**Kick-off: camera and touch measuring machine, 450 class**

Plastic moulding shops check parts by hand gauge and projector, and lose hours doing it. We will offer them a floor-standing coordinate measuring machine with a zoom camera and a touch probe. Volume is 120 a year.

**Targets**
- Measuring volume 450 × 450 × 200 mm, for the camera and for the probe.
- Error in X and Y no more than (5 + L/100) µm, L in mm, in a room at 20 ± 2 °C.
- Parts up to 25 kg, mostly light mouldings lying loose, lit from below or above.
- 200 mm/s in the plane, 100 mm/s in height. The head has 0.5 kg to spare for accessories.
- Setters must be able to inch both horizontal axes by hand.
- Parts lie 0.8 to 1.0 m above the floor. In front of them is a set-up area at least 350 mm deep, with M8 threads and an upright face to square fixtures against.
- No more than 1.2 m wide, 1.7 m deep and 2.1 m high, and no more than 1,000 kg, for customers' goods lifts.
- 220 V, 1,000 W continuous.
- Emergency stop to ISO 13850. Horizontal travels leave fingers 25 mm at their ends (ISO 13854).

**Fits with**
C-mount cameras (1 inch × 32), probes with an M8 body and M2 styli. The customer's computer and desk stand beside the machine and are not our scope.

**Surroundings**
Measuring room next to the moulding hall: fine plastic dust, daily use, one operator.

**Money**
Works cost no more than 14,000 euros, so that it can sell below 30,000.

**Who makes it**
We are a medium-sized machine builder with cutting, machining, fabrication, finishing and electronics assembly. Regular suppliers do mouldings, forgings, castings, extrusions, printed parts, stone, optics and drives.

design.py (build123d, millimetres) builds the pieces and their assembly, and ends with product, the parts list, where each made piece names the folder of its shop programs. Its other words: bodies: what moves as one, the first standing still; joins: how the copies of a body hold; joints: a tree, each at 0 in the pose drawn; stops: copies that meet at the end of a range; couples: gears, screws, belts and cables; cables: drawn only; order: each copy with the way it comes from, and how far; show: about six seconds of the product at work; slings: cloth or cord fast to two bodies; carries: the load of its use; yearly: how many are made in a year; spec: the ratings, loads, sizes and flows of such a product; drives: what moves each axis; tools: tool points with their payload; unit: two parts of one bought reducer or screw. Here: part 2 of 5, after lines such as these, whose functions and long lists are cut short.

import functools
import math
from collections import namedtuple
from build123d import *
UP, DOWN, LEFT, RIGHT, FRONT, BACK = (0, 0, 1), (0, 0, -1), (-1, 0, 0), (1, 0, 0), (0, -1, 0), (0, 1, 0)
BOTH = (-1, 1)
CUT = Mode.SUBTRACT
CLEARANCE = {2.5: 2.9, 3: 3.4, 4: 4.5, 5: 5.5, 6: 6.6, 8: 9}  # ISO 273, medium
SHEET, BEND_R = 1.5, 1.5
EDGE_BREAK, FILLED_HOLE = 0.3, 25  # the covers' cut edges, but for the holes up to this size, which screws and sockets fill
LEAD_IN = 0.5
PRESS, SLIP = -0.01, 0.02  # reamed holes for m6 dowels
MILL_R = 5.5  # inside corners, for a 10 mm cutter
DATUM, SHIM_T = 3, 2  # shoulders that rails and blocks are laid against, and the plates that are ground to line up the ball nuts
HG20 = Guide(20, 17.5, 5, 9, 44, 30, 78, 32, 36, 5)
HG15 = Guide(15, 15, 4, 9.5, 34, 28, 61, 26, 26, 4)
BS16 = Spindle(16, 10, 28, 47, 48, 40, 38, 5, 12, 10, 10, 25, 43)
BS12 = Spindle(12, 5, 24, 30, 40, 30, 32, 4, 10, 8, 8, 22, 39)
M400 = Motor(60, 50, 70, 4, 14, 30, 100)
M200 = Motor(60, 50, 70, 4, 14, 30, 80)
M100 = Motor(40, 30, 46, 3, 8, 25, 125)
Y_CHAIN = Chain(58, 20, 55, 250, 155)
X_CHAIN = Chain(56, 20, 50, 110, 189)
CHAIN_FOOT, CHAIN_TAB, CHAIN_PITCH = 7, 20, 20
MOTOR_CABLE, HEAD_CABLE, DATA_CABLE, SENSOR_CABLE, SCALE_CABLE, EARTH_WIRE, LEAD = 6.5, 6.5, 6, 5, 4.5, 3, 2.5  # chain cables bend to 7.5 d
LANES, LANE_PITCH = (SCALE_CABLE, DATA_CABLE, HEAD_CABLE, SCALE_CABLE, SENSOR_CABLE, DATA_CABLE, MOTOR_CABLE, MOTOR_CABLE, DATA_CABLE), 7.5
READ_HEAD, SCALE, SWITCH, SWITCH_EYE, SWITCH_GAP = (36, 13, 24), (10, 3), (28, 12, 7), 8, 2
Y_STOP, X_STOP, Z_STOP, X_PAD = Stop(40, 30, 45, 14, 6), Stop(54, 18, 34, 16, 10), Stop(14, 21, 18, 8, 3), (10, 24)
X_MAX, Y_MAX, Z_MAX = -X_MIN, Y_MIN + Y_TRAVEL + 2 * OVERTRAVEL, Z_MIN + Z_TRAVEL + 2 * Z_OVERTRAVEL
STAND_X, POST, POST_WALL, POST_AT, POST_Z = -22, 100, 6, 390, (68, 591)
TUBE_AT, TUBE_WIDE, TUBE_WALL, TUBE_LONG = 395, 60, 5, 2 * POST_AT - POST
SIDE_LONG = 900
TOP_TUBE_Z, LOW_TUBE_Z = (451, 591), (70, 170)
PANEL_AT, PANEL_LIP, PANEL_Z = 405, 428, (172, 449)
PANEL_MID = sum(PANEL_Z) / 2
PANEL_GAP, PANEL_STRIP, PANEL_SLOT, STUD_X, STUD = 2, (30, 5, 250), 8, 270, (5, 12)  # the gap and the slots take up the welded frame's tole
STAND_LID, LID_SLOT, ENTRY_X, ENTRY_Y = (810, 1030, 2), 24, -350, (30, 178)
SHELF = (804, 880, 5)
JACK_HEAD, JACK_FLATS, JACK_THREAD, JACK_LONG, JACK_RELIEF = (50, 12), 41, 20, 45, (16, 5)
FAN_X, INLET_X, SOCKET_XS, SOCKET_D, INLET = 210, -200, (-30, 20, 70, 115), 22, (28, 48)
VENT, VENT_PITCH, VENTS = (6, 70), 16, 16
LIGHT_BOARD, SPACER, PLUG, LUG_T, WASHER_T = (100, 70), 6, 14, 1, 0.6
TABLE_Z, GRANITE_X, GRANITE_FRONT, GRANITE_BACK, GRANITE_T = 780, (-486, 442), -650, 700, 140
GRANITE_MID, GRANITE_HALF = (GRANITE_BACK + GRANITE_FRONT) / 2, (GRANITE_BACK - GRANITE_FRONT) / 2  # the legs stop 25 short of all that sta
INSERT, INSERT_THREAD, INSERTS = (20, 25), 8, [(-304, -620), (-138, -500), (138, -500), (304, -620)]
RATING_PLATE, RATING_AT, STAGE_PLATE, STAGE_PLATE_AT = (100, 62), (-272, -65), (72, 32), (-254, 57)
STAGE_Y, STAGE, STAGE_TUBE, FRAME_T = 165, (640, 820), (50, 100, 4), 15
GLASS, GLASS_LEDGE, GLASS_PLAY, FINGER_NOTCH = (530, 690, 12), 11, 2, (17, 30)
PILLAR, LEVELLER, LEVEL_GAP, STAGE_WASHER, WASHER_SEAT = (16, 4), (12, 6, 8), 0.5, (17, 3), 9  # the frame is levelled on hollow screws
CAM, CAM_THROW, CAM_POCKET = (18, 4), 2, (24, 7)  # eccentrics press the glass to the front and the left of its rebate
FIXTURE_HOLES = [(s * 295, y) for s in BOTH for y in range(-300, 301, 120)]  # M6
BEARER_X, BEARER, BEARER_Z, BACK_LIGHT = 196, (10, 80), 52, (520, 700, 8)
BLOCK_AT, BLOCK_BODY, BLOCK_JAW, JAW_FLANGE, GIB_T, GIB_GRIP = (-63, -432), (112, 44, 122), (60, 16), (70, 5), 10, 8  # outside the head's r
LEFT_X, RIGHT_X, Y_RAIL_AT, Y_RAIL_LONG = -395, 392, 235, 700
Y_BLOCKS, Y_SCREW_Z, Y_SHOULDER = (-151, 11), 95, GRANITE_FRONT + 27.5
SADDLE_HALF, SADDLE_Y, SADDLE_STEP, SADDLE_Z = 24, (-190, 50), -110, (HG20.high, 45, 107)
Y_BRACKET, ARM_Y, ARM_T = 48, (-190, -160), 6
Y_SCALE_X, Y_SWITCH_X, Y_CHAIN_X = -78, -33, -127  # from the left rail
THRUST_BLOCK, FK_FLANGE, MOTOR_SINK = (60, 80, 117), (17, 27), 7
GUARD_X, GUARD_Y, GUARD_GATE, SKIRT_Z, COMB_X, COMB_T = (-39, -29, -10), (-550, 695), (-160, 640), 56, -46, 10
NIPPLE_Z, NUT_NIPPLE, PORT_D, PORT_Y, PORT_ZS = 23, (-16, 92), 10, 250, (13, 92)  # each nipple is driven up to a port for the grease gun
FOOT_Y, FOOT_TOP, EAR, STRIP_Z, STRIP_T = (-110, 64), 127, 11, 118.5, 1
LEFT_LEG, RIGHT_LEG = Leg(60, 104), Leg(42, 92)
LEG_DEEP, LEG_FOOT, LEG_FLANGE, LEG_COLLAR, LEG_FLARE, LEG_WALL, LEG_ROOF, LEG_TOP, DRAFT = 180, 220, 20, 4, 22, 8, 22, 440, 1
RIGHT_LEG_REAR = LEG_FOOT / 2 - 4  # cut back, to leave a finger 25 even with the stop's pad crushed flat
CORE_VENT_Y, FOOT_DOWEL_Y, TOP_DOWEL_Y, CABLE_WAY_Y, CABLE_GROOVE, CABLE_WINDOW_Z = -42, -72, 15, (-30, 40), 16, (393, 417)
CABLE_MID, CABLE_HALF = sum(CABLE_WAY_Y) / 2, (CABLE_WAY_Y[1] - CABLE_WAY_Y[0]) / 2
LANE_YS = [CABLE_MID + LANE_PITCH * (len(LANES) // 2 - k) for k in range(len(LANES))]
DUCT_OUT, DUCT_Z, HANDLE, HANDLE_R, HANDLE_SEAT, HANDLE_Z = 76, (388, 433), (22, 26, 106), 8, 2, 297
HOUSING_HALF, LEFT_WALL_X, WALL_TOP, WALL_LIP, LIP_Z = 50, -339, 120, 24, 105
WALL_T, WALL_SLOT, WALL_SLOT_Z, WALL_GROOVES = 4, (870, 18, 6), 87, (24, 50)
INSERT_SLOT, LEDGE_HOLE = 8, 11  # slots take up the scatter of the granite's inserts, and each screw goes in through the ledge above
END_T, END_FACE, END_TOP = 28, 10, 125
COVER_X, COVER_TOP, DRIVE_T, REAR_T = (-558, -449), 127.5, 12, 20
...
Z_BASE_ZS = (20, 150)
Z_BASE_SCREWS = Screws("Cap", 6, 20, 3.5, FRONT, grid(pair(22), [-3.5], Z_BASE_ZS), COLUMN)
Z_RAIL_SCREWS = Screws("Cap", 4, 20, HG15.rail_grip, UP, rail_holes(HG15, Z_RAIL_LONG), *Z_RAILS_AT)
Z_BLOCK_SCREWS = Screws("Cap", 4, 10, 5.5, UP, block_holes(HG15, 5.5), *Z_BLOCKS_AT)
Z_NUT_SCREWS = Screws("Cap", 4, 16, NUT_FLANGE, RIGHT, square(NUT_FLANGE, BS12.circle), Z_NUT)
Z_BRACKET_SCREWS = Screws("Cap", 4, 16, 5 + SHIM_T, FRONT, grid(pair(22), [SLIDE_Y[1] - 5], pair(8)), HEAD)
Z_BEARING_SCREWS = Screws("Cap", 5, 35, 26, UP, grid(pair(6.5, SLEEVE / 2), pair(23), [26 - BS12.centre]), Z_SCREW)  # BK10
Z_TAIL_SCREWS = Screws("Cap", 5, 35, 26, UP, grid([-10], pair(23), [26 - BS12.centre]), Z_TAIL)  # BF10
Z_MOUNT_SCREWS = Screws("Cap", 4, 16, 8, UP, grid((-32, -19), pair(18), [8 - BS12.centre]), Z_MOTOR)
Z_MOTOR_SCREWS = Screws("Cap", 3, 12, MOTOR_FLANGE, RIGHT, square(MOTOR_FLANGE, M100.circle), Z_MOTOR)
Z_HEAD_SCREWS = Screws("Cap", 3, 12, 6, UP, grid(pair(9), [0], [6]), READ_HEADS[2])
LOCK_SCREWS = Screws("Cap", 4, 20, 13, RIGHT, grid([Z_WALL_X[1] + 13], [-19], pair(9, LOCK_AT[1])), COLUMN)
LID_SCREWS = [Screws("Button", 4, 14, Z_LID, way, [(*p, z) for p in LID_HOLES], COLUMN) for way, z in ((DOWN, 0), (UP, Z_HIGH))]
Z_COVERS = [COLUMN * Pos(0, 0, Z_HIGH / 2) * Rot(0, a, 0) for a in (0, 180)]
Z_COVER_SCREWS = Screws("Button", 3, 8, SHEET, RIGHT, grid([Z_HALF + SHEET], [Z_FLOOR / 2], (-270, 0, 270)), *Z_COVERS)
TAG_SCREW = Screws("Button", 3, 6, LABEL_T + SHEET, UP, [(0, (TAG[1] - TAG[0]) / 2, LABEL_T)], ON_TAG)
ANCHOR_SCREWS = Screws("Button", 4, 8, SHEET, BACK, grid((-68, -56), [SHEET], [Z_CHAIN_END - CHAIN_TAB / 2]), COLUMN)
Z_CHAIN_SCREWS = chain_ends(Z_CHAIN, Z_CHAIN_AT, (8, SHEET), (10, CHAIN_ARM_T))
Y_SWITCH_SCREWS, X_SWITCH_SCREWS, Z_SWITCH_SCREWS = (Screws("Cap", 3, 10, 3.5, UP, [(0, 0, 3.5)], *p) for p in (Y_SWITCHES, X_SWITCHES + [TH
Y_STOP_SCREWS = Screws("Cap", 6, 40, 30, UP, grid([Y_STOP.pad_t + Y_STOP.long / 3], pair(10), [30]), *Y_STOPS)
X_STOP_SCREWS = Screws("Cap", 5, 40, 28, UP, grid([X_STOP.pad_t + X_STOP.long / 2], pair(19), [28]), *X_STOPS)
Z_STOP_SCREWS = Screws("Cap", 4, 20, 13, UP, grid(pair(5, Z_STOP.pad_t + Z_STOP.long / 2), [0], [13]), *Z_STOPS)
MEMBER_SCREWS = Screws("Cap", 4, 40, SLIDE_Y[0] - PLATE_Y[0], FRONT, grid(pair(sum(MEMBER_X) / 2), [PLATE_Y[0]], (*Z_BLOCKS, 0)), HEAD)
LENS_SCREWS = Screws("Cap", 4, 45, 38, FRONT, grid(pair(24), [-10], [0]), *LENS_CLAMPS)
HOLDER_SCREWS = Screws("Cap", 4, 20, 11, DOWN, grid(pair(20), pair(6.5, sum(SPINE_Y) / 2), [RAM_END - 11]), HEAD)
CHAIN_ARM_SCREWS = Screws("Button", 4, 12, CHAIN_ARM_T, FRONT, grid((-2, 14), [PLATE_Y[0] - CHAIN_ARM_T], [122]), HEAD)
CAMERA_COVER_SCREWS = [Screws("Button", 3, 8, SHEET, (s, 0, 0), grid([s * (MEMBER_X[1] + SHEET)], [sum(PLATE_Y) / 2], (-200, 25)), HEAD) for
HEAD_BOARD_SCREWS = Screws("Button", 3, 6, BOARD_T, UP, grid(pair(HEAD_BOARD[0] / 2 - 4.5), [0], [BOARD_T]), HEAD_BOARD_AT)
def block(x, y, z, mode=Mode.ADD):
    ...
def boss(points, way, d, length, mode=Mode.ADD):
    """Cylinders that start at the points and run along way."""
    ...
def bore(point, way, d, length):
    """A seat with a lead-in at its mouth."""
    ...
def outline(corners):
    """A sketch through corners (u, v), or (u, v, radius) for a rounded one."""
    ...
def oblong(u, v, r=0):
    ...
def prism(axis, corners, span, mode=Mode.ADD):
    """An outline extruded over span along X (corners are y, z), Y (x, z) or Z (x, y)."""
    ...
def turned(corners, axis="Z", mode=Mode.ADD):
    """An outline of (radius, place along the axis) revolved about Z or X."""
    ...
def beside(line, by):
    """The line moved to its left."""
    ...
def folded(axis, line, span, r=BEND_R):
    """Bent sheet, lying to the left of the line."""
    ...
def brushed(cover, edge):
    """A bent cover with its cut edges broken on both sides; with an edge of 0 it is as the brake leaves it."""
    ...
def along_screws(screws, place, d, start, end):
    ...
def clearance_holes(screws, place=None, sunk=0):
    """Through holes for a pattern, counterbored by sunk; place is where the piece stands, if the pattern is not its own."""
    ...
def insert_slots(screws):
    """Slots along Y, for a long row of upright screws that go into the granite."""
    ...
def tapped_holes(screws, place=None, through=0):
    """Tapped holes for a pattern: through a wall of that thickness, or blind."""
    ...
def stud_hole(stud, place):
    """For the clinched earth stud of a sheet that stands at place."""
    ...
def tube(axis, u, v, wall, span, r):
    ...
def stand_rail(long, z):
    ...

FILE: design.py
def make_side_low_rail():
    with BuildPart() as piece:
        add(stand_rail(SIDE_LONG, LOW_TUBE_Z))
        tapped_holes(SHELF_SCREWS, SIDES[1], through=TUBE_WALL)
    return piece.part


def make_jack():
    (d, high), r, (root, relief) = JACK_HEAD, JACK_THREAD / 2, JACK_RELIEF
    with BuildPart() as piece:
        turned([(0, 0), (d / 2 - 1, 0), (d / 2, -1), (d / 2, 1 - high), (d / 2 - 1, -high), (root / 2, -high), (root / 2, -high - relief), (r, -high - relief),
                (r, 2 - high - JACK_LONG), (r - 2, -high - JACK_LONG), (0, -high - JACK_LONG)])
        for s in BOTH:
            block(pair(d), (s * JACK_FLATS / 2, s * d), (-high, 0), CUT)
    return piece.part


def stand_panel(k):
    half = PANEL_HALVES[k] - PANEL_GAP
    with BuildPart() as piece:
        folded("Z", [(half, -PANEL_LIP), (half, SHEET - PANEL_AT), (-half, SHEET - PANEL_AT), (-half, -PANEL_LIP)], PANEL_Z)
        with BuildSketch(Plane.XZ.offset(PANEL_AT)):
            with Locations(*[(spot.position.X, spot.position.Z) for spot in PANEL_SCREWS.seen_from(SIDES[k])[4 * k:4 * k + 4]]):
                SlotOverall(PANEL_SLOT, CLEARANCE[PANEL_SCREWS.d])
        extrude(amount=-SHEET, mode=CUT)
        stud_hole(EARTH_STUDS[k], SIDES[k])
    return piece.part


def make_front_panel(edge=EDGE_BREAK):
    return brushed(stand_panel(0), edge)


def make_side_panel(edge=EDGE_BREAK):
    with BuildPart() as piece:
        add(stand_panel(1))
        with BuildSketch(Plane.XZ.offset(PANEL_AT)):
            with Locations((0, PANEL_MID)), GridLocations(VENT_PITCH, VENT[1] + 14, VENTS, 2):
                SlotOverall(VENT[1], VENT[0], rotation=90)
        extrude(amount=-SHEET, mode=CUT)
    return brushed(piece.part, edge)


def make_rear_panel(edge=EDGE_BREAK):
    with BuildPart() as piece:
        add(stand_panel(0))
        with BuildSketch(Plane.XZ.offset(PANEL_AT)):
            for k in range(-5, 6):
                with Locations((10 * k - FAN_X, PANEL_MID)):
                    SlotOverall(2 * round(math.sqrt(56 ** 2 - (10 * k) ** 2)), VENT[0], rotation=90)
            with Locations((-INLET_X, PANEL_MID)):
                RectangleRounded(INLET[0] + 0.6, INLET[1] + 0.6, 1)  # IEC 60320 C14 module
            with Locations(*[(-x, PANEL_MID) for x in SOCKET_XS]):
                Circle(SOCKET_D / 2 + 0.2)
        extrude(amount=-SHEET, mode=CUT)
        for screws in (FAN_SCREWS, INLET_SCREWS):
            clearance_holes(screws, SIDES[2])
    return brushed(piece.part, edge)


def make_stand_lid():
    """It shuts the electrics in, and is notched round the posts and the rear jack."""
    x, y, post_x, post_y = STAND_LID[0] / 2, STAND_LID[1] / 2, TUBE_LONG / 2, SIDE_LONG / 2
    half = [(post_x, -y), (post_x, -post_y), (x, -post_y), (x, post_y), (post_x, post_y), (post_x, y), (POST / 2, y), (POST / 2, post_y)]
    with BuildPart() as piece:
        prism("Z", [(u, v, 3) for u, v in half] + [(-u, v, 3) for u, v in half[::-1]], (0, STAND_LID[2]))
        prism("Z", oblong(pair(LID_SLOT / 2, ENTRY_X - STAND_X), ENTRY_Y, 6), (0, STAND_LID[2]), CUT)
        clearance_holes(STAND_LID_SCREWS)
    return piece.part


def make_lid_seal():
    long = ENTRY_Y[1] - ENTRY_Y[0]
    with BuildPart() as piece:
        with BuildSketch():
            RectangleRounded(LID_SLOT + 20, long + 20, 6)
            SlotOverall(long - 10, MOTOR_CABLE + 0.5, rotation=90, mode=CUT)
        extrude(amount=SEAL_T)
    return piece.part


def make_shelf():
    with BuildPart() as piece:
        with BuildSketch():
            RectangleRounded(SHELF[0], SHELF[1], 6)
        extrude(amount=-SHELF[2])
        clearance_holes(SHELF_SCREWS, ON_SHELF)
        for screws in (*CASE_SCREWS, SHELF_EARTH):
            tapped_holes(screws, ON_SHELF, through=SHELF[2])
        tapped_holes(LIGHT_BOARD_SCREWS, ON_SHELF, through=SPACER + SHELF[2])
    return piece.part


def bare_board(size, screws):
    with BuildPart() as piece:
        with BuildSketch():
            Rectangle(*size)
        extrude(amount=BOARD_T)
        along_screws(screws, None, screws.d + 0.2, 0, screws.grip)
    return piece.part


def make_light_board():
    return bare_board(LIGHT_BOARD, LIGHT_BOARD_SCREWS)


# ---------------------------------------------------------------- Table and stage
def make_table_insert():
    d, long = INSERT
    with BuildPart() as piece:
        Cylinder(d / 2 - 0.1, long, align=(Align.CENTER, Align.CENTER, Align.MAX))
        chamfer(piece.edges().filter_by(GeomType.CIRCLE), LEAD_IN)
        Hole(INSERT_THREAD / 2)
    return piece.part


def label(size):
    with BuildPart() as piece:
        with BuildSketch():
            RectangleRounded(*size, 3)
        extrude(amount=LABEL_T)
    return piece.part


def make_rating_plate():
    return label(RATING_PLATE)


def make_stage_plate():
    return label(STAGE_PLATE)


def pillar_holes():
    clearance_holes(STAGE_SCREWS)
    boss([(x, y, STAGE_TUBE[1]) for x, y, _ in PILLARS], DOWN, PILLAR[0] + 0.5, STAGE_TUBE[2], CUT)


def make_stage_pillar():
    (d, wall), (_, high, floor) = PILLAR, STAGE_TUBE
    with BuildPart() as piece:
        turned(oblong((d / 2 - wall, d / 2), (floor, high)))
    return piece.part


def make_stage_end_wall():
    (x, y), (wide, high, wall) = (size / 2 for size in STAGE), STAGE_TUBE
    with BuildPart() as piece:
        tube("X", (-y, wide - y), (0, high), wall, pair(x), 0)
        prism("Z", [(-x, -y), (x, -y), (0, x - y)], (0, high), Mode.INTERSECT)
        pillar_holes()
        clearance_holes(BEARER_SCREWS, sunk=wide)
    return piece.part


def make_stage_side_wall():
    (x, y), (wide, high, wall) = (size / 2 for size in STAGE), STAGE_TUBE
    with BuildPart() as piece:
        tube("Y", (x - wide, x), (0, high), wall, pair(y), 0)
        prism("Z", [(x, -y), (x, y), (x - y, 0)], (0, high), Mode.INTERSECT)
        pillar_holes()
    return piece.part


def make_stage_frame():
    x, y, t = GLASS[0] / 2, GLASS[1] / 2, GLASS[2]
    with BuildPart() as piece:
        prism("Z", oblong(pair(STAGE[0] / 2), pair(STAGE[1] / 2), 2), (FRAME_Z, STAGE_TOP))
        prism("Z", oblong(pair(x - GLASS_LEDGE), pair(y - GLASS_LEDGE), 8), (FRAME_Z, STAGE_TOP), CUT)
        prism("Z", oblong(pair(x + FINGER_NOTCH[0]), pair(FINGER_NOTCH[1] / 2), 8), (FRAME_Z, STAGE_TOP), CUT)
        prism("Z", oblong((-x, x + GLASS_PLAY), (-y, y + GLASS_PLAY), 7.5), (STAGE_TOP - t, STAGE_TOP), CUT)
        with BuildSketch(*[ON_STAGE.inverse() * cam for cam in CAMS]):
            with Locations((CAM_POCKET[0] / 2, 0)):
                SlotCenterToCenter(CAM_POCKET[0], CAM_POCKET[0])
        extrude(amount=CAM_POCKET[1], mode=CUT)
        tapped_holes(CAM_SCREWS, ON_STAGE, through=FRAME_T)
        for d, depth in ((LEVELLER[0], FRAME_T), (STAGE_WASHER[0] + 1, WASHER_SEAT)):
            boss([(u, v, STAGE_TOP) for u, v, _ in PILLARS], DOWN, d, depth, CUT)
        boss([(*p, STAGE_TOP) for p in FIXTURE_HOLES], DOWN, 6, FRAME_T, CUT)
    return piece.part


def make_glass_cam():
    with BuildPart() as piece:
        boss([(0, CAM_THROW, 0)], UP, *CAM)
        clearance_holes(CAM_SCREWS)
        boss([(0, 6.5, 0)], UP, 3.2, CAM[1], CUT)  # for the pin that turns it
    return piece.part


def make_light_bearer():
    place = ON_STAGE * Pos(BEARER_X, 0, BEARER_Z)
    with BuildPart() as piece:
        Box(BEARER[0], STAGE[1] - 2 * STAGE_TUBE[0], BEARER[1])
        tapped_holes(BEARER_SCREWS, place)
        tapped_holes(BACK_LIGHT_SCREWS, place)
    return piece.part


def make_reference_body():
    wide, deep, high = BLOCK_BODY
    with BuildPart() as piece:
        block(pair(wide / 2), (0, deep), (0, high))
        clearance_holes(BLOCK_SCREWS, sunk=high)
        tapped_holes(GIB_SCREWS)
        boss([(0, 0, high / 2)], BACK, 5 + PRESS, 12, CUT)  # dowel
        boss([(0, 0, high / 2)], BACK, 4.8, 15, CUT)
    return piece.part


def make_reference_jaw():
    with BuildPart() as piece:
        block(pair(BLOCK_JAW[0] / 2), (-BLOCK_JAW[1], 0), (0, BLOCK_BODY[2]))
        block(pair(JAW_FLANGE[0] / 2), (-JAW_FLANGE[1], 0), (0, BLOCK_BODY[2]))
        boss([(0, 0, BLOCK_BODY[2] / 2)], FRONT, 5.1, 10, CUT)
    return piece.part


def make_reference_gib():
    with BuildPart() as piece:
        block((BLOCK_JAW[0] / 2 + 0.5, BLOCK_BODY[0] / 2), (-GIB_T, 0), (0, BLOCK_BODY[2]))
        block(pair(JAW_FLANGE[0] / 2 + 0.1), (-JAW_FLANGE[1], 0), (0, BLOCK_BODY[2]), CUT)
        clearance_holes(GIB_SCREWS, sunk=GIB_T)  # the heads lie behind the jaw's face
    return piece.part


# ---------------------------------------------------------------- Y axis
def make_saddle():
    (front, rear), (low, step, top) = SADDLE_Y, SADDLE_Z
    with BuildPart() as piece:
        prism("X", [(front, low), (rear, low), (rear, top), (SADDLE_STEP, top), (SADDLE_STEP, step), (front, step)], pair(SADDLE_HALF))
        block(pair(BS16.d / 2 + 1.5), SADDLE_Y, (GROOVE_Z, top), CUT)
        clearance_holes(Y_BLOCK_SCREWS, LEFT_SIDE, sunk=top)
        tapped_holes(FOOT_SCREWS)
        tapped_holes(Y_BRACKET_SCREWS)
        tapped_holes(FLAG_SCREWS)
        tapped_holes(ARM_SCREWS, through=step - low)
    return piece.part


def make_switch_flag():
    low = SWITCH[2] + SWITCH_GAP
    with BuildPart() as piece:
        folded("Y", [(Y_SWITCH_X - 8, low), (-SADDLE_HALF, low), (-SADDLE_HALF, SADDLE_Z[1] - 1)], SADDLE_Y)
        prism("X", oblong((Y_BLOCKS[0] + HG20.long / 2, Y_BLOCKS[1] - HG20.long / 2), pair(6.5, NIPPLE_Z), 3), pair(5, -SADDLE_HALF), CUT)  # to the grease nipples
        clearance_holes(FLAG_SCREWS)
    return piece.part


def stop_block(stop, screws):
    with BuildPart() as piece:
        block((stop.pad_t, stop.pad_t + stop.long), pair(stop.wide / 2), (0, stop.high))
        clearance_holes(screws, sunk=stop.high)
    return piece.part


def stop_pad(stop):
    with BuildPart() as piece:
        block((0, stop.pad_t), pair(stop.wide / 2), (stop.high - stop.pad_high, stop.high))
    return piece.part


def make_y_stop_block():
    return stop_block(Y_STOP, Y_STOP_SCREWS)


def make_y_stop_pad():
    return stop_pad(Y_STOP)


def make_x_stop_block():
    with BuildPart() as piece:
        add(stop_block(X_STOP, X_STOP_SCREWS))
        prism("X", oblong(pair(X_PAD[0]), (BS16.centre - X_PAD[0], 2 * X_STOP.high), 8), (0, X_STOP.pad_t + X_STOP.long), CUT)  # passes the screw
    return piece.part


def make_x_stop_pad():
    with BuildPart() as piece:
        block((0, X_STOP.pad_t), X_PAD, pair(X_STOP.pad_high / 2, BS16.centre))
    return piece.part


def make_stop_block():
    return stop_block(Z_STOP, Z_STOP_SCREWS)


def make_stop_pad():
    return stop_pad(Z_STOP)


def make_y_nut_bracket():
    front = SADDLE_STEP - Y_BRACKET
    with BuildPart() as piece:
        block(pair(SADDLE_HALF), (front, SADDLE_STEP), (SADDLE_Z[1] + 0.5, STRIP_Z - 2.5))  # clear of the step, so that the screw lines it up
        bore((0, front, Y_SCREW_Z), BACK, BS16.nut, Y_BRACKET)
        clearance_holes(Y_BRACKET_SCREWS)
        tapped_holes(Y_NUT_SCREWS, LEFT_SIDE)
    return piece.part


def make_y_chain_arm():
    z = SADDLE_Z[1]
    with BuildPart() as piece:
        block((Y_CHAIN_X - Y_CHAIN.wide / 2, 12), ARM_Y, (z, z + ARM_T))
        block(pair(9, Y_SCALE_X), ARM_Y, (HG15.high, z))
        clearance_holes(ARM_SCREWS)
        clearance_holes(Y_HEAD_SCREWS, LEFT_SIDE, sunk=4)
        clearance_holes(Y_CHAIN_SCREWS[1], LEFT_SIDE)
    return piece.part


def strip_half(leg):
    return leg.foot / 2 - EAR - 1


def make_thrust_block():
    """It takes the Y thrust from the FK12 unit straight into the granite."""
    wide, long, high = THRUST_BLOCK
    with BuildPart() as piece:
        block(pair(wide / 2), (0, long), (0, high))
        bore((0, 0, Y_SCREW_Z), BACK, FK_SPIGOT, FK_FLANGE[0] + 1)
        boss([(0, 0, Y_SCREW_Z)], BACK, BS16.d + 2, long, CUT)
        clearance_holes(THRUST_SCREWS, sunk=high)
        tapped_holes(Y_BEARING_SCREWS, THRUST_AT)
    return piece.part


def make_drive_plate():
    y, seat = (GRANITE_FRONT - DRIVE_T, GRANITE_FRONT), M400.flange / 2 + 2
    with BuildPart() as piece:
        prism("Y", oblong((COVER_X[0] + SHEET, LEFT_WALL_X - SHEET), (-GRANITE_T, COVER_TOP - SHEET), 4), y)
        prism("Y", oblong(pair(strip_half(LEFT_LEG) + 6, LEFT_X), (STRIP_Z, STRIP_Z + 30), MILL_R), y, CUT)
        boss([(LEFT_X, y[1], Y_SCREW_Z)], FRONT, 30, DRIVE_T, CUT)  # passes the locknut
        prism("Y", oblong(pair(seat, Y_MOTOR_X), pair(seat + TAKE_UP, Y_MOTOR_Z), MILL_R), (y[1] - MOTOR_SINK, y[1]), CUT)  # brings the shaft under the whole belt
        with BuildSketch(Plane.XZ.offset(-GRANITE_FRONT)):  # slots for a 60 mm servo flange
            with Locations((Y_MOTOR_X, Y_MOTOR_Z)):
                SlotCenterToCenter(2 * TAKE_UP, M400.spigot + 0.4, rotation=90)
                with PolarLocations(M400.circle / 2, 4, 45, rotate=False):
                    SlotCenterToCenter(2 * TAKE_UP, M400.screw + 1, rotation=90)
        extrude(amount=DRIVE_T, mode=CUT)
        clearance_holes(DRIVE_PLATE_SCREWS)
        tapped_holes(DRIVE_EARTH, TABLE, through=DRIVE_T)
        for screws in (STRIP_SCREWS, *NOSE_SCREWS):
            tapped_holes(screws, TABLE)
    return piece.part

def make_motor_nut_plate():
    face = MOTOR_SINK - DRIVE_T
    with BuildPart() as piece:
        prism("X", oblong(pair(M400.flange / 2), pair(M400.flange / 2), 3), (face - NUT_PLATE_T, face))
        boss([(face, 0, 0)], LEFT, 46, NUT_PLATE_T, CUT)  # passes the pulley
        block(pair(M400.flange), pair(8), (0, M400.flange), CUT)  # way for the key to its set screw
        tapped_holes(Y_MOTOR_SCREWS, through=NUT_PLATE_T)
    return piece.part


def make_rear_plate():
    with BuildPart() as piece:
        prism("Y", oblong((COVER_X[0] + SHEET, LEFT_WALL_X), (-GRANITE_T, COVER_TOP - SHEET), 4), (GRANITE_BACK, GRANITE_BACK + REAR_T))
        bore((LEFT_X, GRANITE_BACK, Y_SCREW_Z), BACK, TAIL_SEAT, 11)  # bearing 6000, free to float
        for screws in (REAR_PLATE_SCREWS, DRAW_SCREWS):
            clearance_holes(screws, TABLE, sunk=9)
        tapped_holes(COVER_REAR_SCREWS)
    return piece.part


def make_strip_drawbar():
    long, side, _ = STRIP_CLAMP
    with BuildPart() as piece:
        Box(long, side, side)
        for screws in (DRAW_SCREWS, STRIP_SCREWS):
            tapped_holes(screws, DRAWBAR_AT, through=side)
    return piece.part


def make_screw_guard():
    """It stands between the cable slot and the Y screw; the chain's arm runs through its gate."""
    lip, web, toe = (LEFT_X + x for x in GUARD_X)
    with BuildPart() as piece:
        folded("Y", [(lip, LIP_Z - SHEET), (web, LIP_Z - SHEET), (web, 0), (toe, 0)], GUARD_Y)
        prism("X", oblong(GUARD_GATE, pair(SKIRT_Z), 6), (lip, toe), CUT)
        boss([(web, PORT_Y, PORT_ZS[1])], RIGHT, PORT_D, SHEET, CUT)
        insert_slots(GUARD_SCREWS)
    return piece.part


def make_end_plate():
    with BuildPart() as piece:
        prism("Y", [(-HOUSING_HALF, 0), (HOUSING_HALF, 0), (HOUSING_HALF, END_TOP, 5), (-HOUSING_HALF, END_TOP, 5)], (0, END_T))
        prism("Y", oblong(pair(strip_half(RIGHT_LEG) + 6), (STRIP_Z, STRIP_Z + 30), MILL_R), (END_FACE, END_T), CUT)
        clearance_holes(END_PLATE_SCREWS, sunk=END_TOP)
        tapped_holes(STRIP_SCREWS, END_PLATES[0])
    return piece.part


def wall_section():
    """The extrusion of the guide housings: foot, dust ledge, bevelled top and two grooves."""
    grooves = [p for z in WALL_GROOVES[::-1] for p in ((0, z + 3), (1.5, z + 2), (1.5, z - 2), (0, z - 3))]
    return [(0, 0), (WALL_LIP, 0), (WALL_LIP, WALL_T), (WALL_T, WALL_T), (WALL_T, LIP_Z - 3), (WALL_LIP, LIP_Z - 3), (WALL_LIP, LIP_Z), (3, LIP_Z),
            (3, WALL_TOP), (1.5, WALL_TOP), (0, WALL_TOP - 2), *grooves]


def guide_wall(half, slot):
    with BuildPart() as piece:
        prism("Y", wall_section(), pair(half))
        if slot:
            prism("X", oblong(pair(WALL_SLOT[0] / 2), pair(WALL_SLOT[1] / 2, WALL_SLOT_Z), WALL_SLOT[2]), (0, WALL_T), CUT)
        insert_slots(WALL_SCREWS)
        along_screws(WALL_SCREWS, None, LEDGE_HOLE, -WALL_TOP, 0)
    return piece.part


def make_left_wall():
    return guide_wall(GRANITE_HALF, True)


def make_right_inner_wall():
    return guide_wall(GRANITE_HALF - END_T, True)


def make_right_outer_wall():
    with BuildPart() as piece:
        add(guide_wall(GRANITE_HALF - END_T, False))
        boss([(0, GRANITE_MID - PORT_Y, PORT_ZS[0])], RIGHT, PORT_D, WALL_T, CUT)
    return piece.part


def make_slot_seal():
    with BuildPart() as piece:
        with BuildSketch():
            Rectangle(WALL_SLOT[0] + 20, WALL_SLOT[1] + 10)
            SlotOverall(WALL_SLOT[0] - 20, 1.5, mode=CUT)
        extrude(amount=SEAL_T)
    return piece.part


def make_dust_felt():
    with BuildPart() as piece:
        with BuildSketch():
            Rectangle(WALL_LIP - 4, 2 * (GRANITE_HALF - END_T - 1))
        extrude(amount=FELT_T)
    return piece.part


def dust_strip(leg, clamp_ys):
    with BuildPart() as piece:
        block(pair(strip_half(leg)), [y + s * STRIP_CLAMP[1] / 2 for s, y in zip(BOTH, clamp_ys)], (0, STRIP_T))
        boss(grid([spot.position.X for spot in STRIP_SCREWS.own], clamp_ys, [0]), UP, CLEARANCE[4], STRIP_T, CUT)
    return piece.part


def make_left_strip():
    return dust_strip(LEFT_LEG, LEFT_CLAMP_YS)


def make_right_strip():
    return dust_strip(RIGHT_LEG, RIGHT_CLAMP_YS)


def make_strip_clamp():
    with BuildPart() as piece:
        with BuildSketch():
            RectangleRounded(*STRIP_CLAMP[:2], 2)
        extrude(amount=STRIP_CLAMP[2])
        clearance_holes(STRIP_SCREWS)
    return piece.part


def make_y_chain_tray():
    x = GRANITE_X[0]
    with BuildPart() as piece:
        folded("Y", [(x, Y_TRAY_Z - 26), (x, Y_TRAY_Z), (x - 68, Y_TRAY_Z)], (-330, 25))
        clearance_holes(Y_TRAY_SCREWS)
        clearance_holes(Y_CHAIN_SCREWS[0], TABLE)
    return piece.part


def make_left_cover(edge=EDGE_BREAK):
    """Its skirt shuts the Y scale off from the cable slot."""
    (outer, inner), floor = COVER_X, -GRANITE_T - SHEET
    span = (GRANITE_FRONT - DRIVE_T - 1, GRANITE_BACK + REAR_T)
    with BuildPart() as piece:
        folded("Y", [(inner, SKIRT_Z), (inner, COVER_TOP), (outer, COVER_TOP), (outer, floor), (GRANITE_X[0] + 22, floor)], span)
        for ends in zip(span, (GRANITE_FRONT + 10, GRANITE_BACK - 2)):
            block((inner - 5, inner), ends, (SKIRT_Z, COVER_TOP), CUT)
        prism("Z", oblong((CABLE_NOTCH[0], inner), CABLE_NOTCH[1:], 6), (floor, floor + SHEET), CUT)
        boss([(outer, *STOP_AT)], RIGHT, SOCKET_D + 0.4, SHEET, CUT)  # 22 mm control device
        boss(grid([outer], [PORT_Y], PORT_ZS), RIGHT, PORT_D, inner - outer, CUT)
        stud_hole(EARTH_STUDS[-1], TABLE)
        insert_slots(COVER_FLOOR_SCREWS)
        for screws in (COVER_REAR_SCREWS, NOSE_SCREWS[0]):
            clearance_holes(screws)
    return brushed(piece.part, edge)


def make_left_nose(edge=EDGE_BREAK):
    left, right, top, back, bend = COVER_X[0] - SHEET, LEFT_WALL_X, COVER_TOP + SHEET, GRANITE_FRONT - 0.5, SHEET + BEND_R
    heel = (back - 16, -GRANITE_T - SHEET)
    with BuildPart() as piece:
        folded("X", [(back, top), (NOSE_Y, top), (NOSE_Y, NOSE_CHIN), heel], (left + bend + 0.5, right - bend - 0.5))
        folded("Z", [(left, back), (left, NOSE_Y), (right, NOSE_Y), (right, back)], (NOSE_CHIN + bend, top - bend - 0.5))
        for x in (left, right - SHEET):
            prism("X", [(NOSE_Y + 5, top), (NOSE_Y + 5, NOSE_CHIN - 6), heel, (back, heel[1]), (back, top)], (x, x + SHEET))
        boss([(LEFT_X, NOSE_Y, Y_SCREW_Z)], BACK, BS16.end + 4, SHEET, CUT)
        for screws in NOSE_SCREWS:
            clearance_holes(screws)
    return brushed(piece.part, edge)


def hand_knob(size):
    """The blank of both knobs: hub, rim, the clutch's seat, and a way for the key to its set screw."""
    (d, long, edge), (hub, neck) = size, HUB
    turned([(0, 0), (hub / 2 - LEAD_IN, 0), (hub / 2, LEAD_IN), (hub / 2, neck), (d / 2 - 2, neck), (d / 2, neck + 2), (d / 2, long, edge), (0, long)])
    bore((0, 0, 0), UP, CLUTCH_D, CLUTCH_Z[1])
    boss([(0, 0, 0)], UP, CLUTCH_COLLAR + 1, CLUTCH_LONG + 1, CUT)
    boss([(0, 0, CLUTCH_Z[0] / 2)], RIGHT, CLEARANCE[4], hub, CUT)


def make_handwheel():
    with BuildPart() as piece:
        hand_knob(HANDWHEEL)
        bore((0, 0, HANDWHEEL[1]), DOWN, *DISH)
    return piece.part


def make_handwheel_cap():
    with BuildPart() as piece:
        with BuildSketch():
            Circle(DISH[0] / 2 - 0.5)
        extrude(amount=DISH_CAP_T)
    return piece.part


def make_x_knob():
    with BuildPart() as piece:
        hand_knob(KNOB)
    return piece.part


def foot_plate(leg):
    """Its ears carry the leg over the dust strip."""
    block(pair(leg.foot / 2), FOOT_Y, (SADDLE_Z[2], FOOT_TOP))
    block(pair(leg.foot / 2 - EAR), FOOT_Y, (STRIP_Z - 1, FOOT_TOP), CUT)
    clearance_holes(FOOT_SCREWS, sunk=6)
    tapped_holes(LEG_SCREWS[leg], through=FOOT_TOP - SADDLE_Z[2])
    boss(foot_dowels(leg), DOWN, 4 + PRESS, FOOT_TOP - SADDLE_Z[2], CUT)


def foot_dowels(leg):
    return grid(pair((leg.foot - EAR) / 2), [FOOT_DOWEL_Y], [FOOT_TOP])


def make_left_foot():
    with BuildPart() as piece:
        foot_plate(LEFT_LEG)
        prism("Z", oblong((-LEFT_LEG.foot, -34), CABLE_WAY_Y, MILL_R), (SADDLE_Z[2], FOOT_TOP), CUT)
        tapped_holes(COMB_SCREWS)
    return piece.part


def make_cable_comb():
    """The cables are pressed into it from the side, and ride in it clear of both edges of the slot."""
    x, z, foot = pair(COMB_T / 2, COMB_X), (SKIRT_Z - 2, STRIP_Z - 1.5), SADDLE_Z[2]
    with BuildPart() as piece:
        prism("Z", oblong(x, pair(CABLE_HALF - 0.5, CABLE_MID), 1), z)
        prism("Z", oblong(x, pair(CABLE_HALF + 10, CABLE_MID), 3), (foot - COMB_SCREWS.grip, foot))
        for d, y in zip(LANES, LANE_YS):
            boss([(COMB_X, y, z[0])], UP, d, z[1] - z[0], CUT)
            block((COMB_X, x[1]), pair(0.4 * d, y), z, CUT)
        clearance_holes(COMB_SCREWS)
    return piece.part


def make_right_foot():
    with BuildPart() as piece:
        foot_plate(RIGHT_LEG)
    return piece.part


def drafted(wide, deep, r):
    """A cast section that is parted at x = 0."""
    x, y = wide / 2, deep / 2 - wide / 2 * math.tan(math.radians(DRAFT))
    return [(0, -deep / 2), (x, -y, r), (x, y, r), (0, deep / 2), (-x, y, r), (-x, -y, r)]


def collar_half(leg):
    return leg.foot / 2 - EAR - 2


def leg_body(leg):
    shoulder = FOOT_TOP + LEG_FLANGE
    with BuildPart() as piece:
        prism("Z", drafted(leg.foot, LEG_FOOT, 5), (FOOT_TOP, shoulder))
        prism("Z", drafted(2 * collar_half(leg), LEG_FOOT, 0), (shoulder, shoulder + LEG_COLLAR))
        loft([Plane.XY.offset(shoulder + LEG_COLLAR) * outline(drafted(2 * collar_half(leg), LEG_FOOT, 2)),
              Plane.XY.offset(shoulder + LEG_FLARE) * outline(drafted(leg.wide, LEG_DEEP, 5))], ruled=True)
        prism("Z", drafted(leg.wide, LEG_DEEP, 5), (shoulder + LEG_FLARE, LEG_TOP))
    return piece.part


def leg_room(leg, past=0):
    """The cored hollow: open below, with a vent through the roof."""
    with BuildPart() as piece:
        prism("Z", oblong(pair(leg.wide / 2 - LEG_WALL), pair(LEG_DEEP / 2 - LEG_WALL), 6), (FOOT_TOP - past, LEG_TOP - LEG_ROOF))
        fillet(piece.edges().group_by(Axis.Z)[-1], 4)
        prism("Z", oblong(pair(leg.wide / 2 - LEG_WALL - 5), pair(16, CORE_VENT_Y), 6), (LEG_TOP - LEG_ROOF, LEG_TOP + past))
    return piece.part


def machined_leg(leg):
    add(leg_body(leg))
    add(leg_room(leg), mode=CUT)
    clearance_holes(LEG_SCREWS[leg])
    boss(foot_dowels(leg), UP, 4 + SLIP, LEG_FLANGE, CUT)
    tapped_holes(BEAM_SCREWS)
    boss([(0, TOP_DOWEL_Y, LEG_TOP)], DOWN, 6 + PRESS, LEG_ROOF, CUT)


def make_left_leg():
    with BuildPart() as piece:
        machined_leg(LEFT_LEG)
        prism("Z", oblong((3 - LEFT_LEG.foot / 2, 0), CABLE_WAY_Y, MILL_R), (FOOT_TOP, FOOT_TOP + CABLE_GROOVE), CUT)
        prism("X", oblong(CABLE_WAY_Y, CABLE_WINDOW_Z, MILL_R), (-LEFT_LEG.wide, 0), CUT)
        prism("Y", oblong(pair(HANDLE[0] / 2 + 1), pair(HANDLE[2] / 2 + 1, HANDLE_Z), HANDLE_R), (-LEG_DEEP, HANDLE_SEAT - LEG_DEEP / 2), CUT)
        tapped_holes(HANDLE_SCREWS, LEFT_SIDE, through=LEG_WALL)
        tapped_holes(DUCT_SCREWS, through=LEG_WALL)
    return piece.part


def make_right_leg():
    with BuildPart() as piece:
        machined_leg(RIGHT_LEG)
        block(pair(RIGHT_LEG.foot), (RIGHT_LEG_REAR, LEG_FOOT), (0, LEG_TOP), CUT)
    return piece.part


def make_cable_duct():
    face = -LEFT_LEG.wide / 2
    with BuildPart() as piece:
        prism("Y", [(face, DUCT_Z[0]), (face, DUCT_Z[1]), (-DUCT_OUT, DUCT_Z[1]), (-DUCT_OUT, DUCT_Z[0], 8)], pair(CABLE_HALF + 4, CABLE_MID))
        prism("X", oblong(pair(CABLE_HALF + 17, CABLE_MID), DUCT_Z, 4), (face - 3, face))
        prism("Y", [(face, DUCT_Z[0] + 2.5), (face, LEG_TOP), (2.5 - DUCT_OUT, LEG_TOP), (2.5 - DUCT_OUT, DUCT_Z[0] + 2.5, 5.5)], pair(CABLE_HALF + 1.5, CABLE_MID), CUT)
        clearance_holes(DUCT_SCREWS)
    return piece.part


# ---------------------------------------------------------------- Beam and X axis
def beam_section():
    """Outside and hollow of the extrusion; the lower rail lies on its shoulder."""
    (low, high), floor, seat = pair(CHANNEL_HALF, X_SCREW_Z), BS16.centre, X_RAILS[0] - HG15.rail / 2
    outside = [(-DATUM, 0), (BEAM_DEEP, 0), (BEAM_DEEP, BEAM_HIGH), (0, BEAM_HIGH), (0, high), (floor, high), (floor, low), (0, low), (0, seat), (-DATUM, seat)]
    face, back, web = 14, BEAM_DEEP - BEAM_WALL, floor + 16
    hollow = [(face, BEAM_WALL), (back, BEAM_WALL), (back, BEAM_HIGH - BEAM_WALL), (face, BEAM_HIGH - BEAM_WALL),
              (face, high + BEAM_WALL), (web, high + BEAM_WALL), (web, low - BEAM_WALL), (face, low - BEAM_WALL)]
    return outside, hollow


def beam_slots():
    """Middle, width and length of the holes over the right leg: they let the span follow the rails."""
    screws = [(RIGHT_X + spot.position.X, spot.position.Y - BEAM_Y, CLEARANCE[BEAM_SCREWS.d], 12) for spot in BEAM_SCREWS.own]
    return [*screws, (RIGHT_X, TOP_DOWEL_Y - BEAM_Y, 6 + SLIP, 10)]


def make_beam():
    outside, hollow = beam_section()
    with BuildPart() as piece:
        prism("X", outside, BEAM_X)
        prism("X", hollow, BEAM_X, CUT)
        prism("Y", oblong(X_MOUNT_SEAT, pair(CHANNEL_HALF, X_SCREW_Z), 10), (0, BS16.centre + X_MOUNT_SINK), CUT)
        clearance_holes(BEAM_SCREWS, BEAM, sunk=BEAM_HIGH)
        boss([(LEFT_X, TOP_DOWEL_Y - BEAM_Y, 0)], UP, 6 + SLIP, BEAM_WALL, CUT)
        with BuildSketch():
            for x, y, wide, long in beam_slots():
                with Locations((x, y)):
                    SlotOverall(long, wide)
        extrude(amount=BEAM_WALL, mode=CUT)
        tapped_holes(X_RAIL_SCREWS, BEAM, through=14)
        for screws in (X_BEARING_SCREWS, X_TAIL_SCREWS, X_MOUNT_SCREWS, GEARBOX_SCREWS, X_STOP_SCREWS):
            tapped_holes(screws, BEAM, through=16)
        for screws in (TRAY_SCREWS, X_SWITCH_SCREWS, BALANCE_SCREWS):
            tapped_holes(screws, BEAM, through=BEAM_WALL)
        for screws in (JUNCTION_SCREWS[0], BULKHEAD_SCREWS):
            tapped_holes(screws, BEAM)
    return piece.part


def make_balance_strip():
    with BuildPart() as piece:
        prism("Y", oblong(pair(X_RAIL_LONG / 2), pair(BALANCE[1] / 2, BEAM_HIGH / 2), 3), (BEAM_DEEP, BEAM_DEEP + BALANCE[0]))
        clearance_holes(BALANCE_SCREWS)
    return piece.part


def make_beam_tray(edge=EDGE_BREAK):
    span = (LEFT_CAP_X[0] + 2 * SHEET, RIGHT_CAP_X[1] - 2 * SHEET)  # it runs on as the floor of both caps
    with BuildPart() as piece:
        folded("X", [(TRAY_Y[0], TRAY_LIPS[0]), (TRAY_Y[0], -SHEET), (TRAY_Y[1], -SHEET), (TRAY_Y[1], TRAY_LIPS[1])], span)
        for leg, x in ((LEFT_LEG, LEFT_X), (RIGHT_LEG, RIGHT_X)):
            prism("Z", oblong(pair(leg.wide / 2 + 2, x), pair(LEG_DEEP / 2 + 1, -BEAM_Y), 3), (-SHEET, 0), CUT)
        prism("Z", oblong((LEFT_X - DUCT_OUT + 3, LEFT_X), pair(CABLE_HALF + 2, CABLE_MID - BEAM_Y), 3), (-SHEET, 0), CUT)
        clearance_holes(TRAY_SCREWS)
        clearance_holes(X_CHAIN_SCREWS[0], BEAM)
    return brushed(piece.part, edge)


def arch(y, z, bevel):
    """The line over the beam that caps and bellows follow, from the rear to the front."""
    return [(y[1], z[0]), (y[1], z[1] - bevel), (y[1] - bevel, z[1]), (y[0] + bevel, z[1]), (y[0], z[1] - bevel), (y[0], z[0])]


def make_bulkhead():
    span = pair(BULKHEAD_T / 2)
    with BuildPart() as piece:
        prism("X", [(*p, 3) for p in beside(arch(CAP_Y, (1, CAP_Z[1]), CAP_BEVEL + 1), SHEET)], span)
        prism("X", oblong((-22, BEAM_DEEP + 6), (-20, BEAM_HIGH), MILL_R), span, CUT)
        prism("X", oblong((32, 72), pair(10, BEAM_HIGH), MILL_R), span, CUT)  # switch leads
        prism("X", oblong((X_CHAIN_Y - 26, CAP_Y[1] + 20), (-20, 50), MILL_R), span, CUT)  # cables to the chain, and the tray's rear lip
        prism("X", oblong((CAP_Y[0] - 20, TRAY_Y[0] + 5), (-20, TRAY_LIPS[0] + 2), 2), span, CUT)  # the tray's front lip
        clearance_holes(BULKHEAD_SCREWS, sunk=40)
        clearance_holes(BELLOWS_END_SCREWS[0])
        for screws in CAP_SCREWS:
            tapped_holes(screws)
    return piece.part


def beam_cap(mouth, end):
    """A wrap over the beam, with a flap folded down over its end."""
    s, top, bend = math.copysign(1, end), CAP_Z[1], SHEET + BEND_R
    ridge = (CAP_Y[0] + CAP_BEVEL + 4, CAP_Y[1] - CAP_BEVEL - 4)
    with BuildPart() as piece:
        folded("X", arch(CAP_Y, CAP_Z, CAP_BEVEL), (mouth, end - s * (SHEET + 0.6)))
        block((end - s * (bend + 1), end), (ridge[0] - 2, ridge[1] + 2), (top - SHEET, top), CUT)
        folded("Y", [(end, top - 10), (end, top), (mouth, top)][::int(s)], ridge)
        prism("X", arch(CAP_Y, (CAP_Z[0], top - 4), CAP_BEVEL - 4), (end - s * SHEET, end))
        for screws in CAP_SCREWS:
            clearance_holes(screws, BEAM)
    return piece.part


def make_left_cap(edge=EDGE_BREAK):
    return brushed(beam_cap(*LEFT_CAP_X[::-1]), edge)


def make_cap_plate():
    return label(CAP_PLATE)


def make_right_cap(edge=EDGE_BREAK):
    with BuildPart() as piece:
        add(beam_cap(*RIGHT_CAP_X))
        prism("Y", oblong((RIGHT_CAP_X[0] - 10, GEARBOX_X + 6), pair(6, X_SCREW_Z), 5), (CAP_Y[0], 0), CUT)
    return brushed(piece.part, edge)


def motor_mount(m, centre, half, foot, flange):
    """An angle that takes a servo's spigot and flange."""
    with BuildPart() as piece:
        block((-10, 0), pair(half), (-centre, m.flange / 2))
        block((-39, 0), pair(half), (-centre, foot.grip - centre))
        bore((0, 0, 0), LEFT, m.spigot, 4)
        boss([(0, 0, 0)], LEFT, 2 * (centre - foot.grip) - 2, 10, CUT)
        clearance_holes(foot)
        tapped_holes(flange)
    return piece.part


def make_x_motor_mount():
    return motor_mount(M200, BS16.centre + X_MOUNT_SINK, 30, X_MOUNT_SCREWS, X_MOTOR_SCREWS)


def make_z_motor_mount():
    return motor_mount(M100, BS12.centre, 26, Z_MOUNT_SCREWS, Z_MOTOR_SCREWS)


def make_x_nut_bracket():
    with BuildPart() as piece:
        block((-Y_BRACKET, 0), pair(X_BRACKET_HALF), (-21, HG15.high - SHIM_T))
        bore((0, 0, 0), LEFT, BS16.nut, Y_BRACKET)
        tapped_holes(X_NUT_SCREWS)
        tapped_holes(X_BRACKET_SCREWS, X_NUT)
    return piece.part


def nut_shim(long, half, screws, nut):
    """Ground to the gap that is measured between bracket and slide."""
    with BuildPart() as piece:
        prism("Z", oblong((-long, 0), pair(half), 2), (0, SHIM_T))
        boss([(spot.position.X, spot.position.Y, 0) for spot in screws.seen_from(nut)], UP, CLEARANCE[screws.d], SHIM_T, CUT)
    return piece.part


def make_x_nut_shim():
    return nut_shim(Y_BRACKET, X_BRACKET_HALF, X_BRACKET_SCREWS, X_NUT)


def make_head_carrier():
    (left, right), (low, high) = CARRIER_X, CARRIER_Z
    with BuildPart() as piece:
        prism("Y", [(left, low, MILL_R), (right, low), (right, high), (left, high, MILL_R)], (CARRIAGE_Y[1] - CARRIER_T, CARRIAGE_Y[1]))
        clearance_holes(X_HEAD_SCREWS, CARRIAGE, sunk=CARRIER_T)
        clearance_holes(CARRIER_SCREWS)
    return piece.part


def make_carriage_plate():
    back, seat = CARRIAGE_Y[1], X_RAILS[0] + HG15.wide / 2
    with BuildPart() as piece:
        block(pair(CARRIAGE_HALF), CARRIAGE_Y, (1, CARRIAGE_TOP))
        block(pair(CARRIAGE_HALF), (CARRIAGE_Y[0], CARRIAGE_Y[0] + LIP_WAY), (0, TRAY_LIPS[0] + 2), CUT)  # passes the tray's lip
        for s in BOTH:  # shoulders that rest on the lower blocks, square to the dowels
            block((s * 36, s * 62), (back, back + DATUM), (seat, seat + 6))
        prism("Y", oblong((CARRIER_X[0], 2 * CARRIAGE_HALF), (CARRIER_Z[0] - 0.5, CARRIER_Z[1] + 0.5), MILL_R), (back - CARRIER_T - 0.5, back), CUT)
        tapped_holes(CARRIER_SCREWS)
        for screws in (X_BLOCK_SCREWS, X_BRACKET_SCREWS, CHEEK_SCREWS):
            clearance_holes(screws, CARRIAGE, sunk=20)
        tapped_holes(Z_BASE_SCREWS, CARRIAGE, through=20)
        boss(grid([0], [CARRIAGE_Y[0]], [Z_BOTTOM + z for z in Z_BASE_ZS]), BACK, 5 + PRESS, 20, CUT)  # dowels
    return piece.part


def make_carriage_cheek():
    front, inner, under = CARRIAGE_Y[1], BEAM_DEEP + BALANCE[0] + 4, BEAM_HIGH + SWITCH[2] + SWITCH_GAP
    with BuildPart() as piece:
        prism("X", [(front, BEAM_HIGH), (-6, BEAM_HIGH), (-6, under, MILL_R), (inner, under, MILL_R), (inner, BELLOWS_Z[0]), (CHEEK_BACK, BELLOWS_Z[0]),
                    (CHEEK_BACK, CARRIAGE_TOP - BELLOWS_BEVEL - 1), (CHEEK_BACK - BELLOWS_BEVEL - 1, CARRIAGE_TOP), (front, CARRIAGE_TOP)], pair(CHEEK_T / 2))
        clearance_holes(BELLOWS_CHEEK_SCREWS[0])
        for screws in (CHEEK_SCREWS, HOOD_SCREWS, HANGER_SCREWS):
            tapped_holes(screws)
    return piece.part


def make_carriage_hood(edge=EDGE_BREAK):
    front = CARRIAGE_Y[0] + 1
    with BuildPart() as piece:
        folded("X", [(front, CARRIAGE_TOP), *arch((front, CHEEK_BACK), (BELLOWS_Z[0], CARRIAGE_TOP), BELLOWS_BEVEL)[2::-1]], pair(CARRIAGE_HALF))
        prism("Z", oblong(pair(6), (front - 10, -14), 4), pair(5, CARRIAGE_TOP), CUT)  # read head's lead
        clearance_holes(HOOD_SCREWS, CARRIAGE)
        clearance_holes(HANGER_SCREWS, CARRIAGE)
    return brushed(piece.part, edge)


def make_x_chain_hanger():
    y = CHEEK_BACK + SHEET
    with BuildPart() as piece:
        folded("X", [(y, X_CHAIN_TOP + 22), (y, X_CHAIN_TOP), (X_CHAIN_Y + X_CHAIN.wide / 2, X_CHAIN_TOP)], pair(CARRIAGE_HALF + 2))
        clearance_holes(HANGER_SCREWS, CARRIAGE)
        clearance_holes(X_CHAIN_SCREWS[1], CARRIAGE)
    return piece.part


# ---------------------------------------------------------------- Z axis
def make_z_base():
    seat = -Z_RAIL_X - HG15.rail / 2
    with BuildPart() as piece:
        block(pair(Z_HALF), (Z_FLOOR, 0), (Z_LID, Z_HIGH - Z_LID))
        block((-Z_HALF, -Z_WALL_X[0]), (Z_WALL, 0), (Z_LID, Z_WALL_TOP))
        block(Z_WALL_X, (Z_WALL, 0), (Z_LID, Z_WALL_TOP))
        block((seat - 5.5, seat), (Z_WALL - DATUM, Z_WALL), (Z_LID, Z_WALL_TOP))  # the left rail's shoulder, in line with the dowels
        prism("Y", oblong((Z_WALL_X[1] + 1, 2 * Z_HALF), Z_NOTCH, MILL_R), (Z_FLOOR, 0), CUT)  # cables
        for half, z in ((30, (190, 315)), (60, (450, 600))):
            prism("Y", oblong(pair(half), z, 10), (Z_FLOOR, Z_FLOOR / 2), CUT)  # lightening
        clearance_holes(Z_BASE_SCREWS, sunk=7)
        boss(grid([0], [0], Z_BASE_ZS), FRONT, 5 + SLIP, -Z_FLOOR, CUT)  # dowels
        for screws in (Z_BEARING_SCREWS, Z_TAIL_SCREWS, Z_MOUNT_SCREWS, Z_SWITCH_SCREWS, Z_STOP_SCREWS, JUNCTION_SCREWS[1]):
            tapped_holes(screws, COLUMN, through=-Z_FLOOR)
        for screws in (Z_RAIL_SCREWS, LOCK_SCREWS, Z_COVER_SCREWS, ANCHOR_SCREWS, *LID_SCREWS):
            tapped_holes(screws, COLUMN)
    return piece.part


def make_z_nut_bracket():
    top, wing = Z_SCREW_Y - SLIDE_Y[1] - SHIM_T, SWITCH[2] + SWITCH_GAP - BS12.centre
    half = [(Z_BRACKET_HALF, top), (Z_BRACKET_HALF, wing), (19, wing, MILL_R), (19, 3 - BS12.centre)]
    with BuildPart() as piece:
        prism("X", half + [(-p[0], *p[1:]) for p in half[::-1]], (-BS12.nut_long, 0))
        bore((0, 0, 0), LEFT, BS12.nut, BS12.nut_long)
        tapped_holes(Z_NUT_SCREWS)
        tapped_holes(Z_BRACKET_SCREWS, Z_NUT)
    return piece.part


def make_z_nut_shim():
    return nut_shim(BS12.nut_long, Z_BRACKET_HALF, Z_BRACKET_SCREWS, Z_NUT)

def make_lock_bracket():
    wall, out, throat, jaw = Z_WALL_X[1], Z_HALF - 1, SLIDE_X[1] + 2, SLIDE_Y[0] - 2
    with BuildPart() as piece:
        prism("Z", [(wall, Z_FLOOR - 1), (out, Z_FLOOR - 1), (out, Z_FRONT + 1, Z_CORNER), (Z_SLOT + 2, Z_FRONT + 1), (Z_SLOT + 2, jaw),
                    (throat, jaw, MILL_R), (throat, Z_WALL + 1, MILL_R), (wall, Z_WALL + 1)], pair(15, LOCK_AT[1]))
        boss([(LOCK_AT[0], jaw, LOCK_AT[1])], FRONT, 6, 20, CUT)  # M6
        clearance_holes(LOCK_SCREWS, sunk=10)
    return piece.part


def z_lid():
    x, y, nose = Z_HALF + SHEET, Z_FRONT - SHEET, Z_STRIP_Y[0] - 2
    half = [(x, 0, 1), (x, y, Z_CORNER + SHEET), (Z_SLOT, y, 3), (Z_STRIP_HALF, nose, 3)]
    prism("Z", half + [(-p[0], *p[1:]) for p in half[::-1]], (0, Z_LID))
    clearance_holes(LID_SCREWS[0])


def make_z_top_cap():
    with BuildPart() as piece:
        z_lid()
    return piece.part


def make_z_bottom_plate():
    with BuildPart() as piece:
        z_lid()
        prism("Z", oblong((-RAM_HALF - 2, SLIDE_X[1] + 2), (SLIDE_Y[0] - 2, SLIDE_Y[1] + 2), 2), (0, Z_LID), CUT)
        prism("Z", oblong(pair(SPINE_HALF + 4), (SPINE_Y[0] - 1.5, SPINE_Y[1] + 2), 2), (0, Z_LID), CUT)
    return piece.part


def z_cover(up):
    """Its lip leaves a slot as high as the side members travel."""
    half = Z_HIGH / 2 - Z_LID - 0.5
    folded("Z", [(Z_HALF, 0), (Z_HALF, Z_FRONT), (Z_STRIP_HALF + 0.5, Z_FRONT)], pair(half), Z_CORNER)
    prism("Y", oblong(pair(Z_SLOT), (-up * Z_HIGH, up * (Z_WALL_TOP - Z_HIGH / 2)), 3), pair(5, Z_FRONT), CUT)
    clearance_holes(Z_COVER_SCREWS)


def make_z_left_cover(edge=EDGE_BREAK):
    with BuildPart() as piece:
        z_cover(-1)
        clearance_holes(TAG_SCREW, Z_COVERS[1])
    return brushed(piece.part, edge)


def make_cover_tag():
    with BuildPart() as piece:
        add(label(TAG))
        clearance_holes(TAG_SCREW)
    return piece.part


def make_z_right_cover(edge=EDGE_BREAK):
    with BuildPart() as piece:
        z_cover(1)
        boss([(LOCK_AT[0], Z_FRONT, LOCK_AT[1] - Z_HIGH / 2)], FRONT, 8, SHEET, CUT)
    return brushed(piece.part, edge)


def z_strip_section():
    x, (front, back) = Z_STRIP_HALF, Z_STRIP_Y
    return [(-x, back), (-x, front + 2), (2 - x, front), (x - 2, front), (x, front + 2), (x, back)]


def make_z_strip():
    with BuildPart() as piece:
        prism("Z", z_strip_section(), (Z_LID, Z_HIGH - Z_LID))
        for screws in LID_SCREWS:
            tapped_holes(screws)
    return piece.part


def make_z_chain_anchor():
    with BuildPart() as piece:
        folded("Z", [(CHAIN_ARM_X[0], Z_CHAIN_Y), (-Z_HALF, Z_CHAIN_Y), (-Z_HALF, 0), (-48, 0)], pair(11, Z_CHAIN_END - CHAIN_TAB / 2))
        clearance_holes(ANCHOR_SCREWS)
        clearance_holes(Z_CHAIN_SCREWS[0], COLUMN)
    return piece.part


# ---------------------------------------------------------------- Head
def make_z_slide():
    (left, right), track = SLIDE_X, LOCK_AT[1] - Z_MAX - 10  # the lock's screw bears on the track at every height
    with BuildPart() as piece:
        prism("Y", [(left, SLIDE_HALF, 3), (left, -SLIDE_HALF, 3), (-RAM_HALF, -SLIDE_HALF, 10), (-RAM_HALF, RAM_END), (RAM_HALF, RAM_END),
                    (RAM_HALF, track, 10), (right, track, 3), (right, SLIDE_HALF, 3)], SLIDE_Y)
        block(pair(SPINE_HALF), (SPINE_Y[0], SLIDE_Y[0]), (RAM_END, SLIDE_HALF))
        for z in zip((RAM_END, SLIDE_HALF), pair(BS12.nut_long / 2 + 2)):  # the spine's back; its left side is the blocks' shoulder
            block((HG15.wide / 2 - Z_RAIL_X, SPINE_HALF), (SLIDE_Y[1], SPINE_Y[1]), z)
        for screws in (Z_BLOCK_SCREWS, Z_BRACKET_SCREWS, Z_HEAD_SCREWS):
            clearance_holes(screws, HEAD, sunk=16)
        tapped_holes(MEMBER_SCREWS, through=10)
        tapped_holes(HOLDER_SCREWS)
    return piece.part


def make_side_member():
    y = (PLATE_Y[1], SLIDE_Y[0])
    with BuildPart() as piece:
        block(MEMBER_X, y, pair(MEMBER_HALF))
        boss(grid([MEMBER_X[0]], [sum(y) / 2], (-37, -18, 18, 37)), RIGHT, 13, 10, CUT)
        clearance_holes(MEMBER_SCREWS)
    return piece.part


def make_lens_plate():
    x, (low, high), top = MEMBER_X[1], PLATE_Z, CHAIN_ARM_Z[1]
    with BuildPart() as piece:
        prism("Y", [(-x, low), (x, low), (x, high), (NECK_X[1], high, 10), (NECK_X[1], top), (NECK_X[0], top), (NECK_X[0], high, MILL_R), (-x, high)], PLATE_Y)
        clearance_holes(MEMBER_SCREWS)
        for screws in (LENS_SCREWS, CHAIN_ARM_SCREWS, HEAD_BOARD_SCREWS):
            tapped_holes(screws, HEAD, through=20)
        for screws in CAMERA_COVER_SCREWS:
            tapped_holes(screws)
    return piece.part


def make_lens_saddle():
    with BuildPart() as piece:
        block(pair(CLAMP[0] / 2), (0.5, PLATE_Y[0] - LENS_Y), pair(CLAMP[1] / 2))
        Hole(LENS_D / 2)
        clearance_holes(LENS_SCREWS)
    return piece.part


def make_lens_cap():
    with BuildPart() as piece:
        block(pair(CLAMP[0] / 2), (-LENS_D / 2 - 7, -0.5), pair(CLAMP[1] / 2))
        Hole(LENS_D / 2)
        clearance_holes(LENS_SCREWS, sunk=20)
    return piece.part
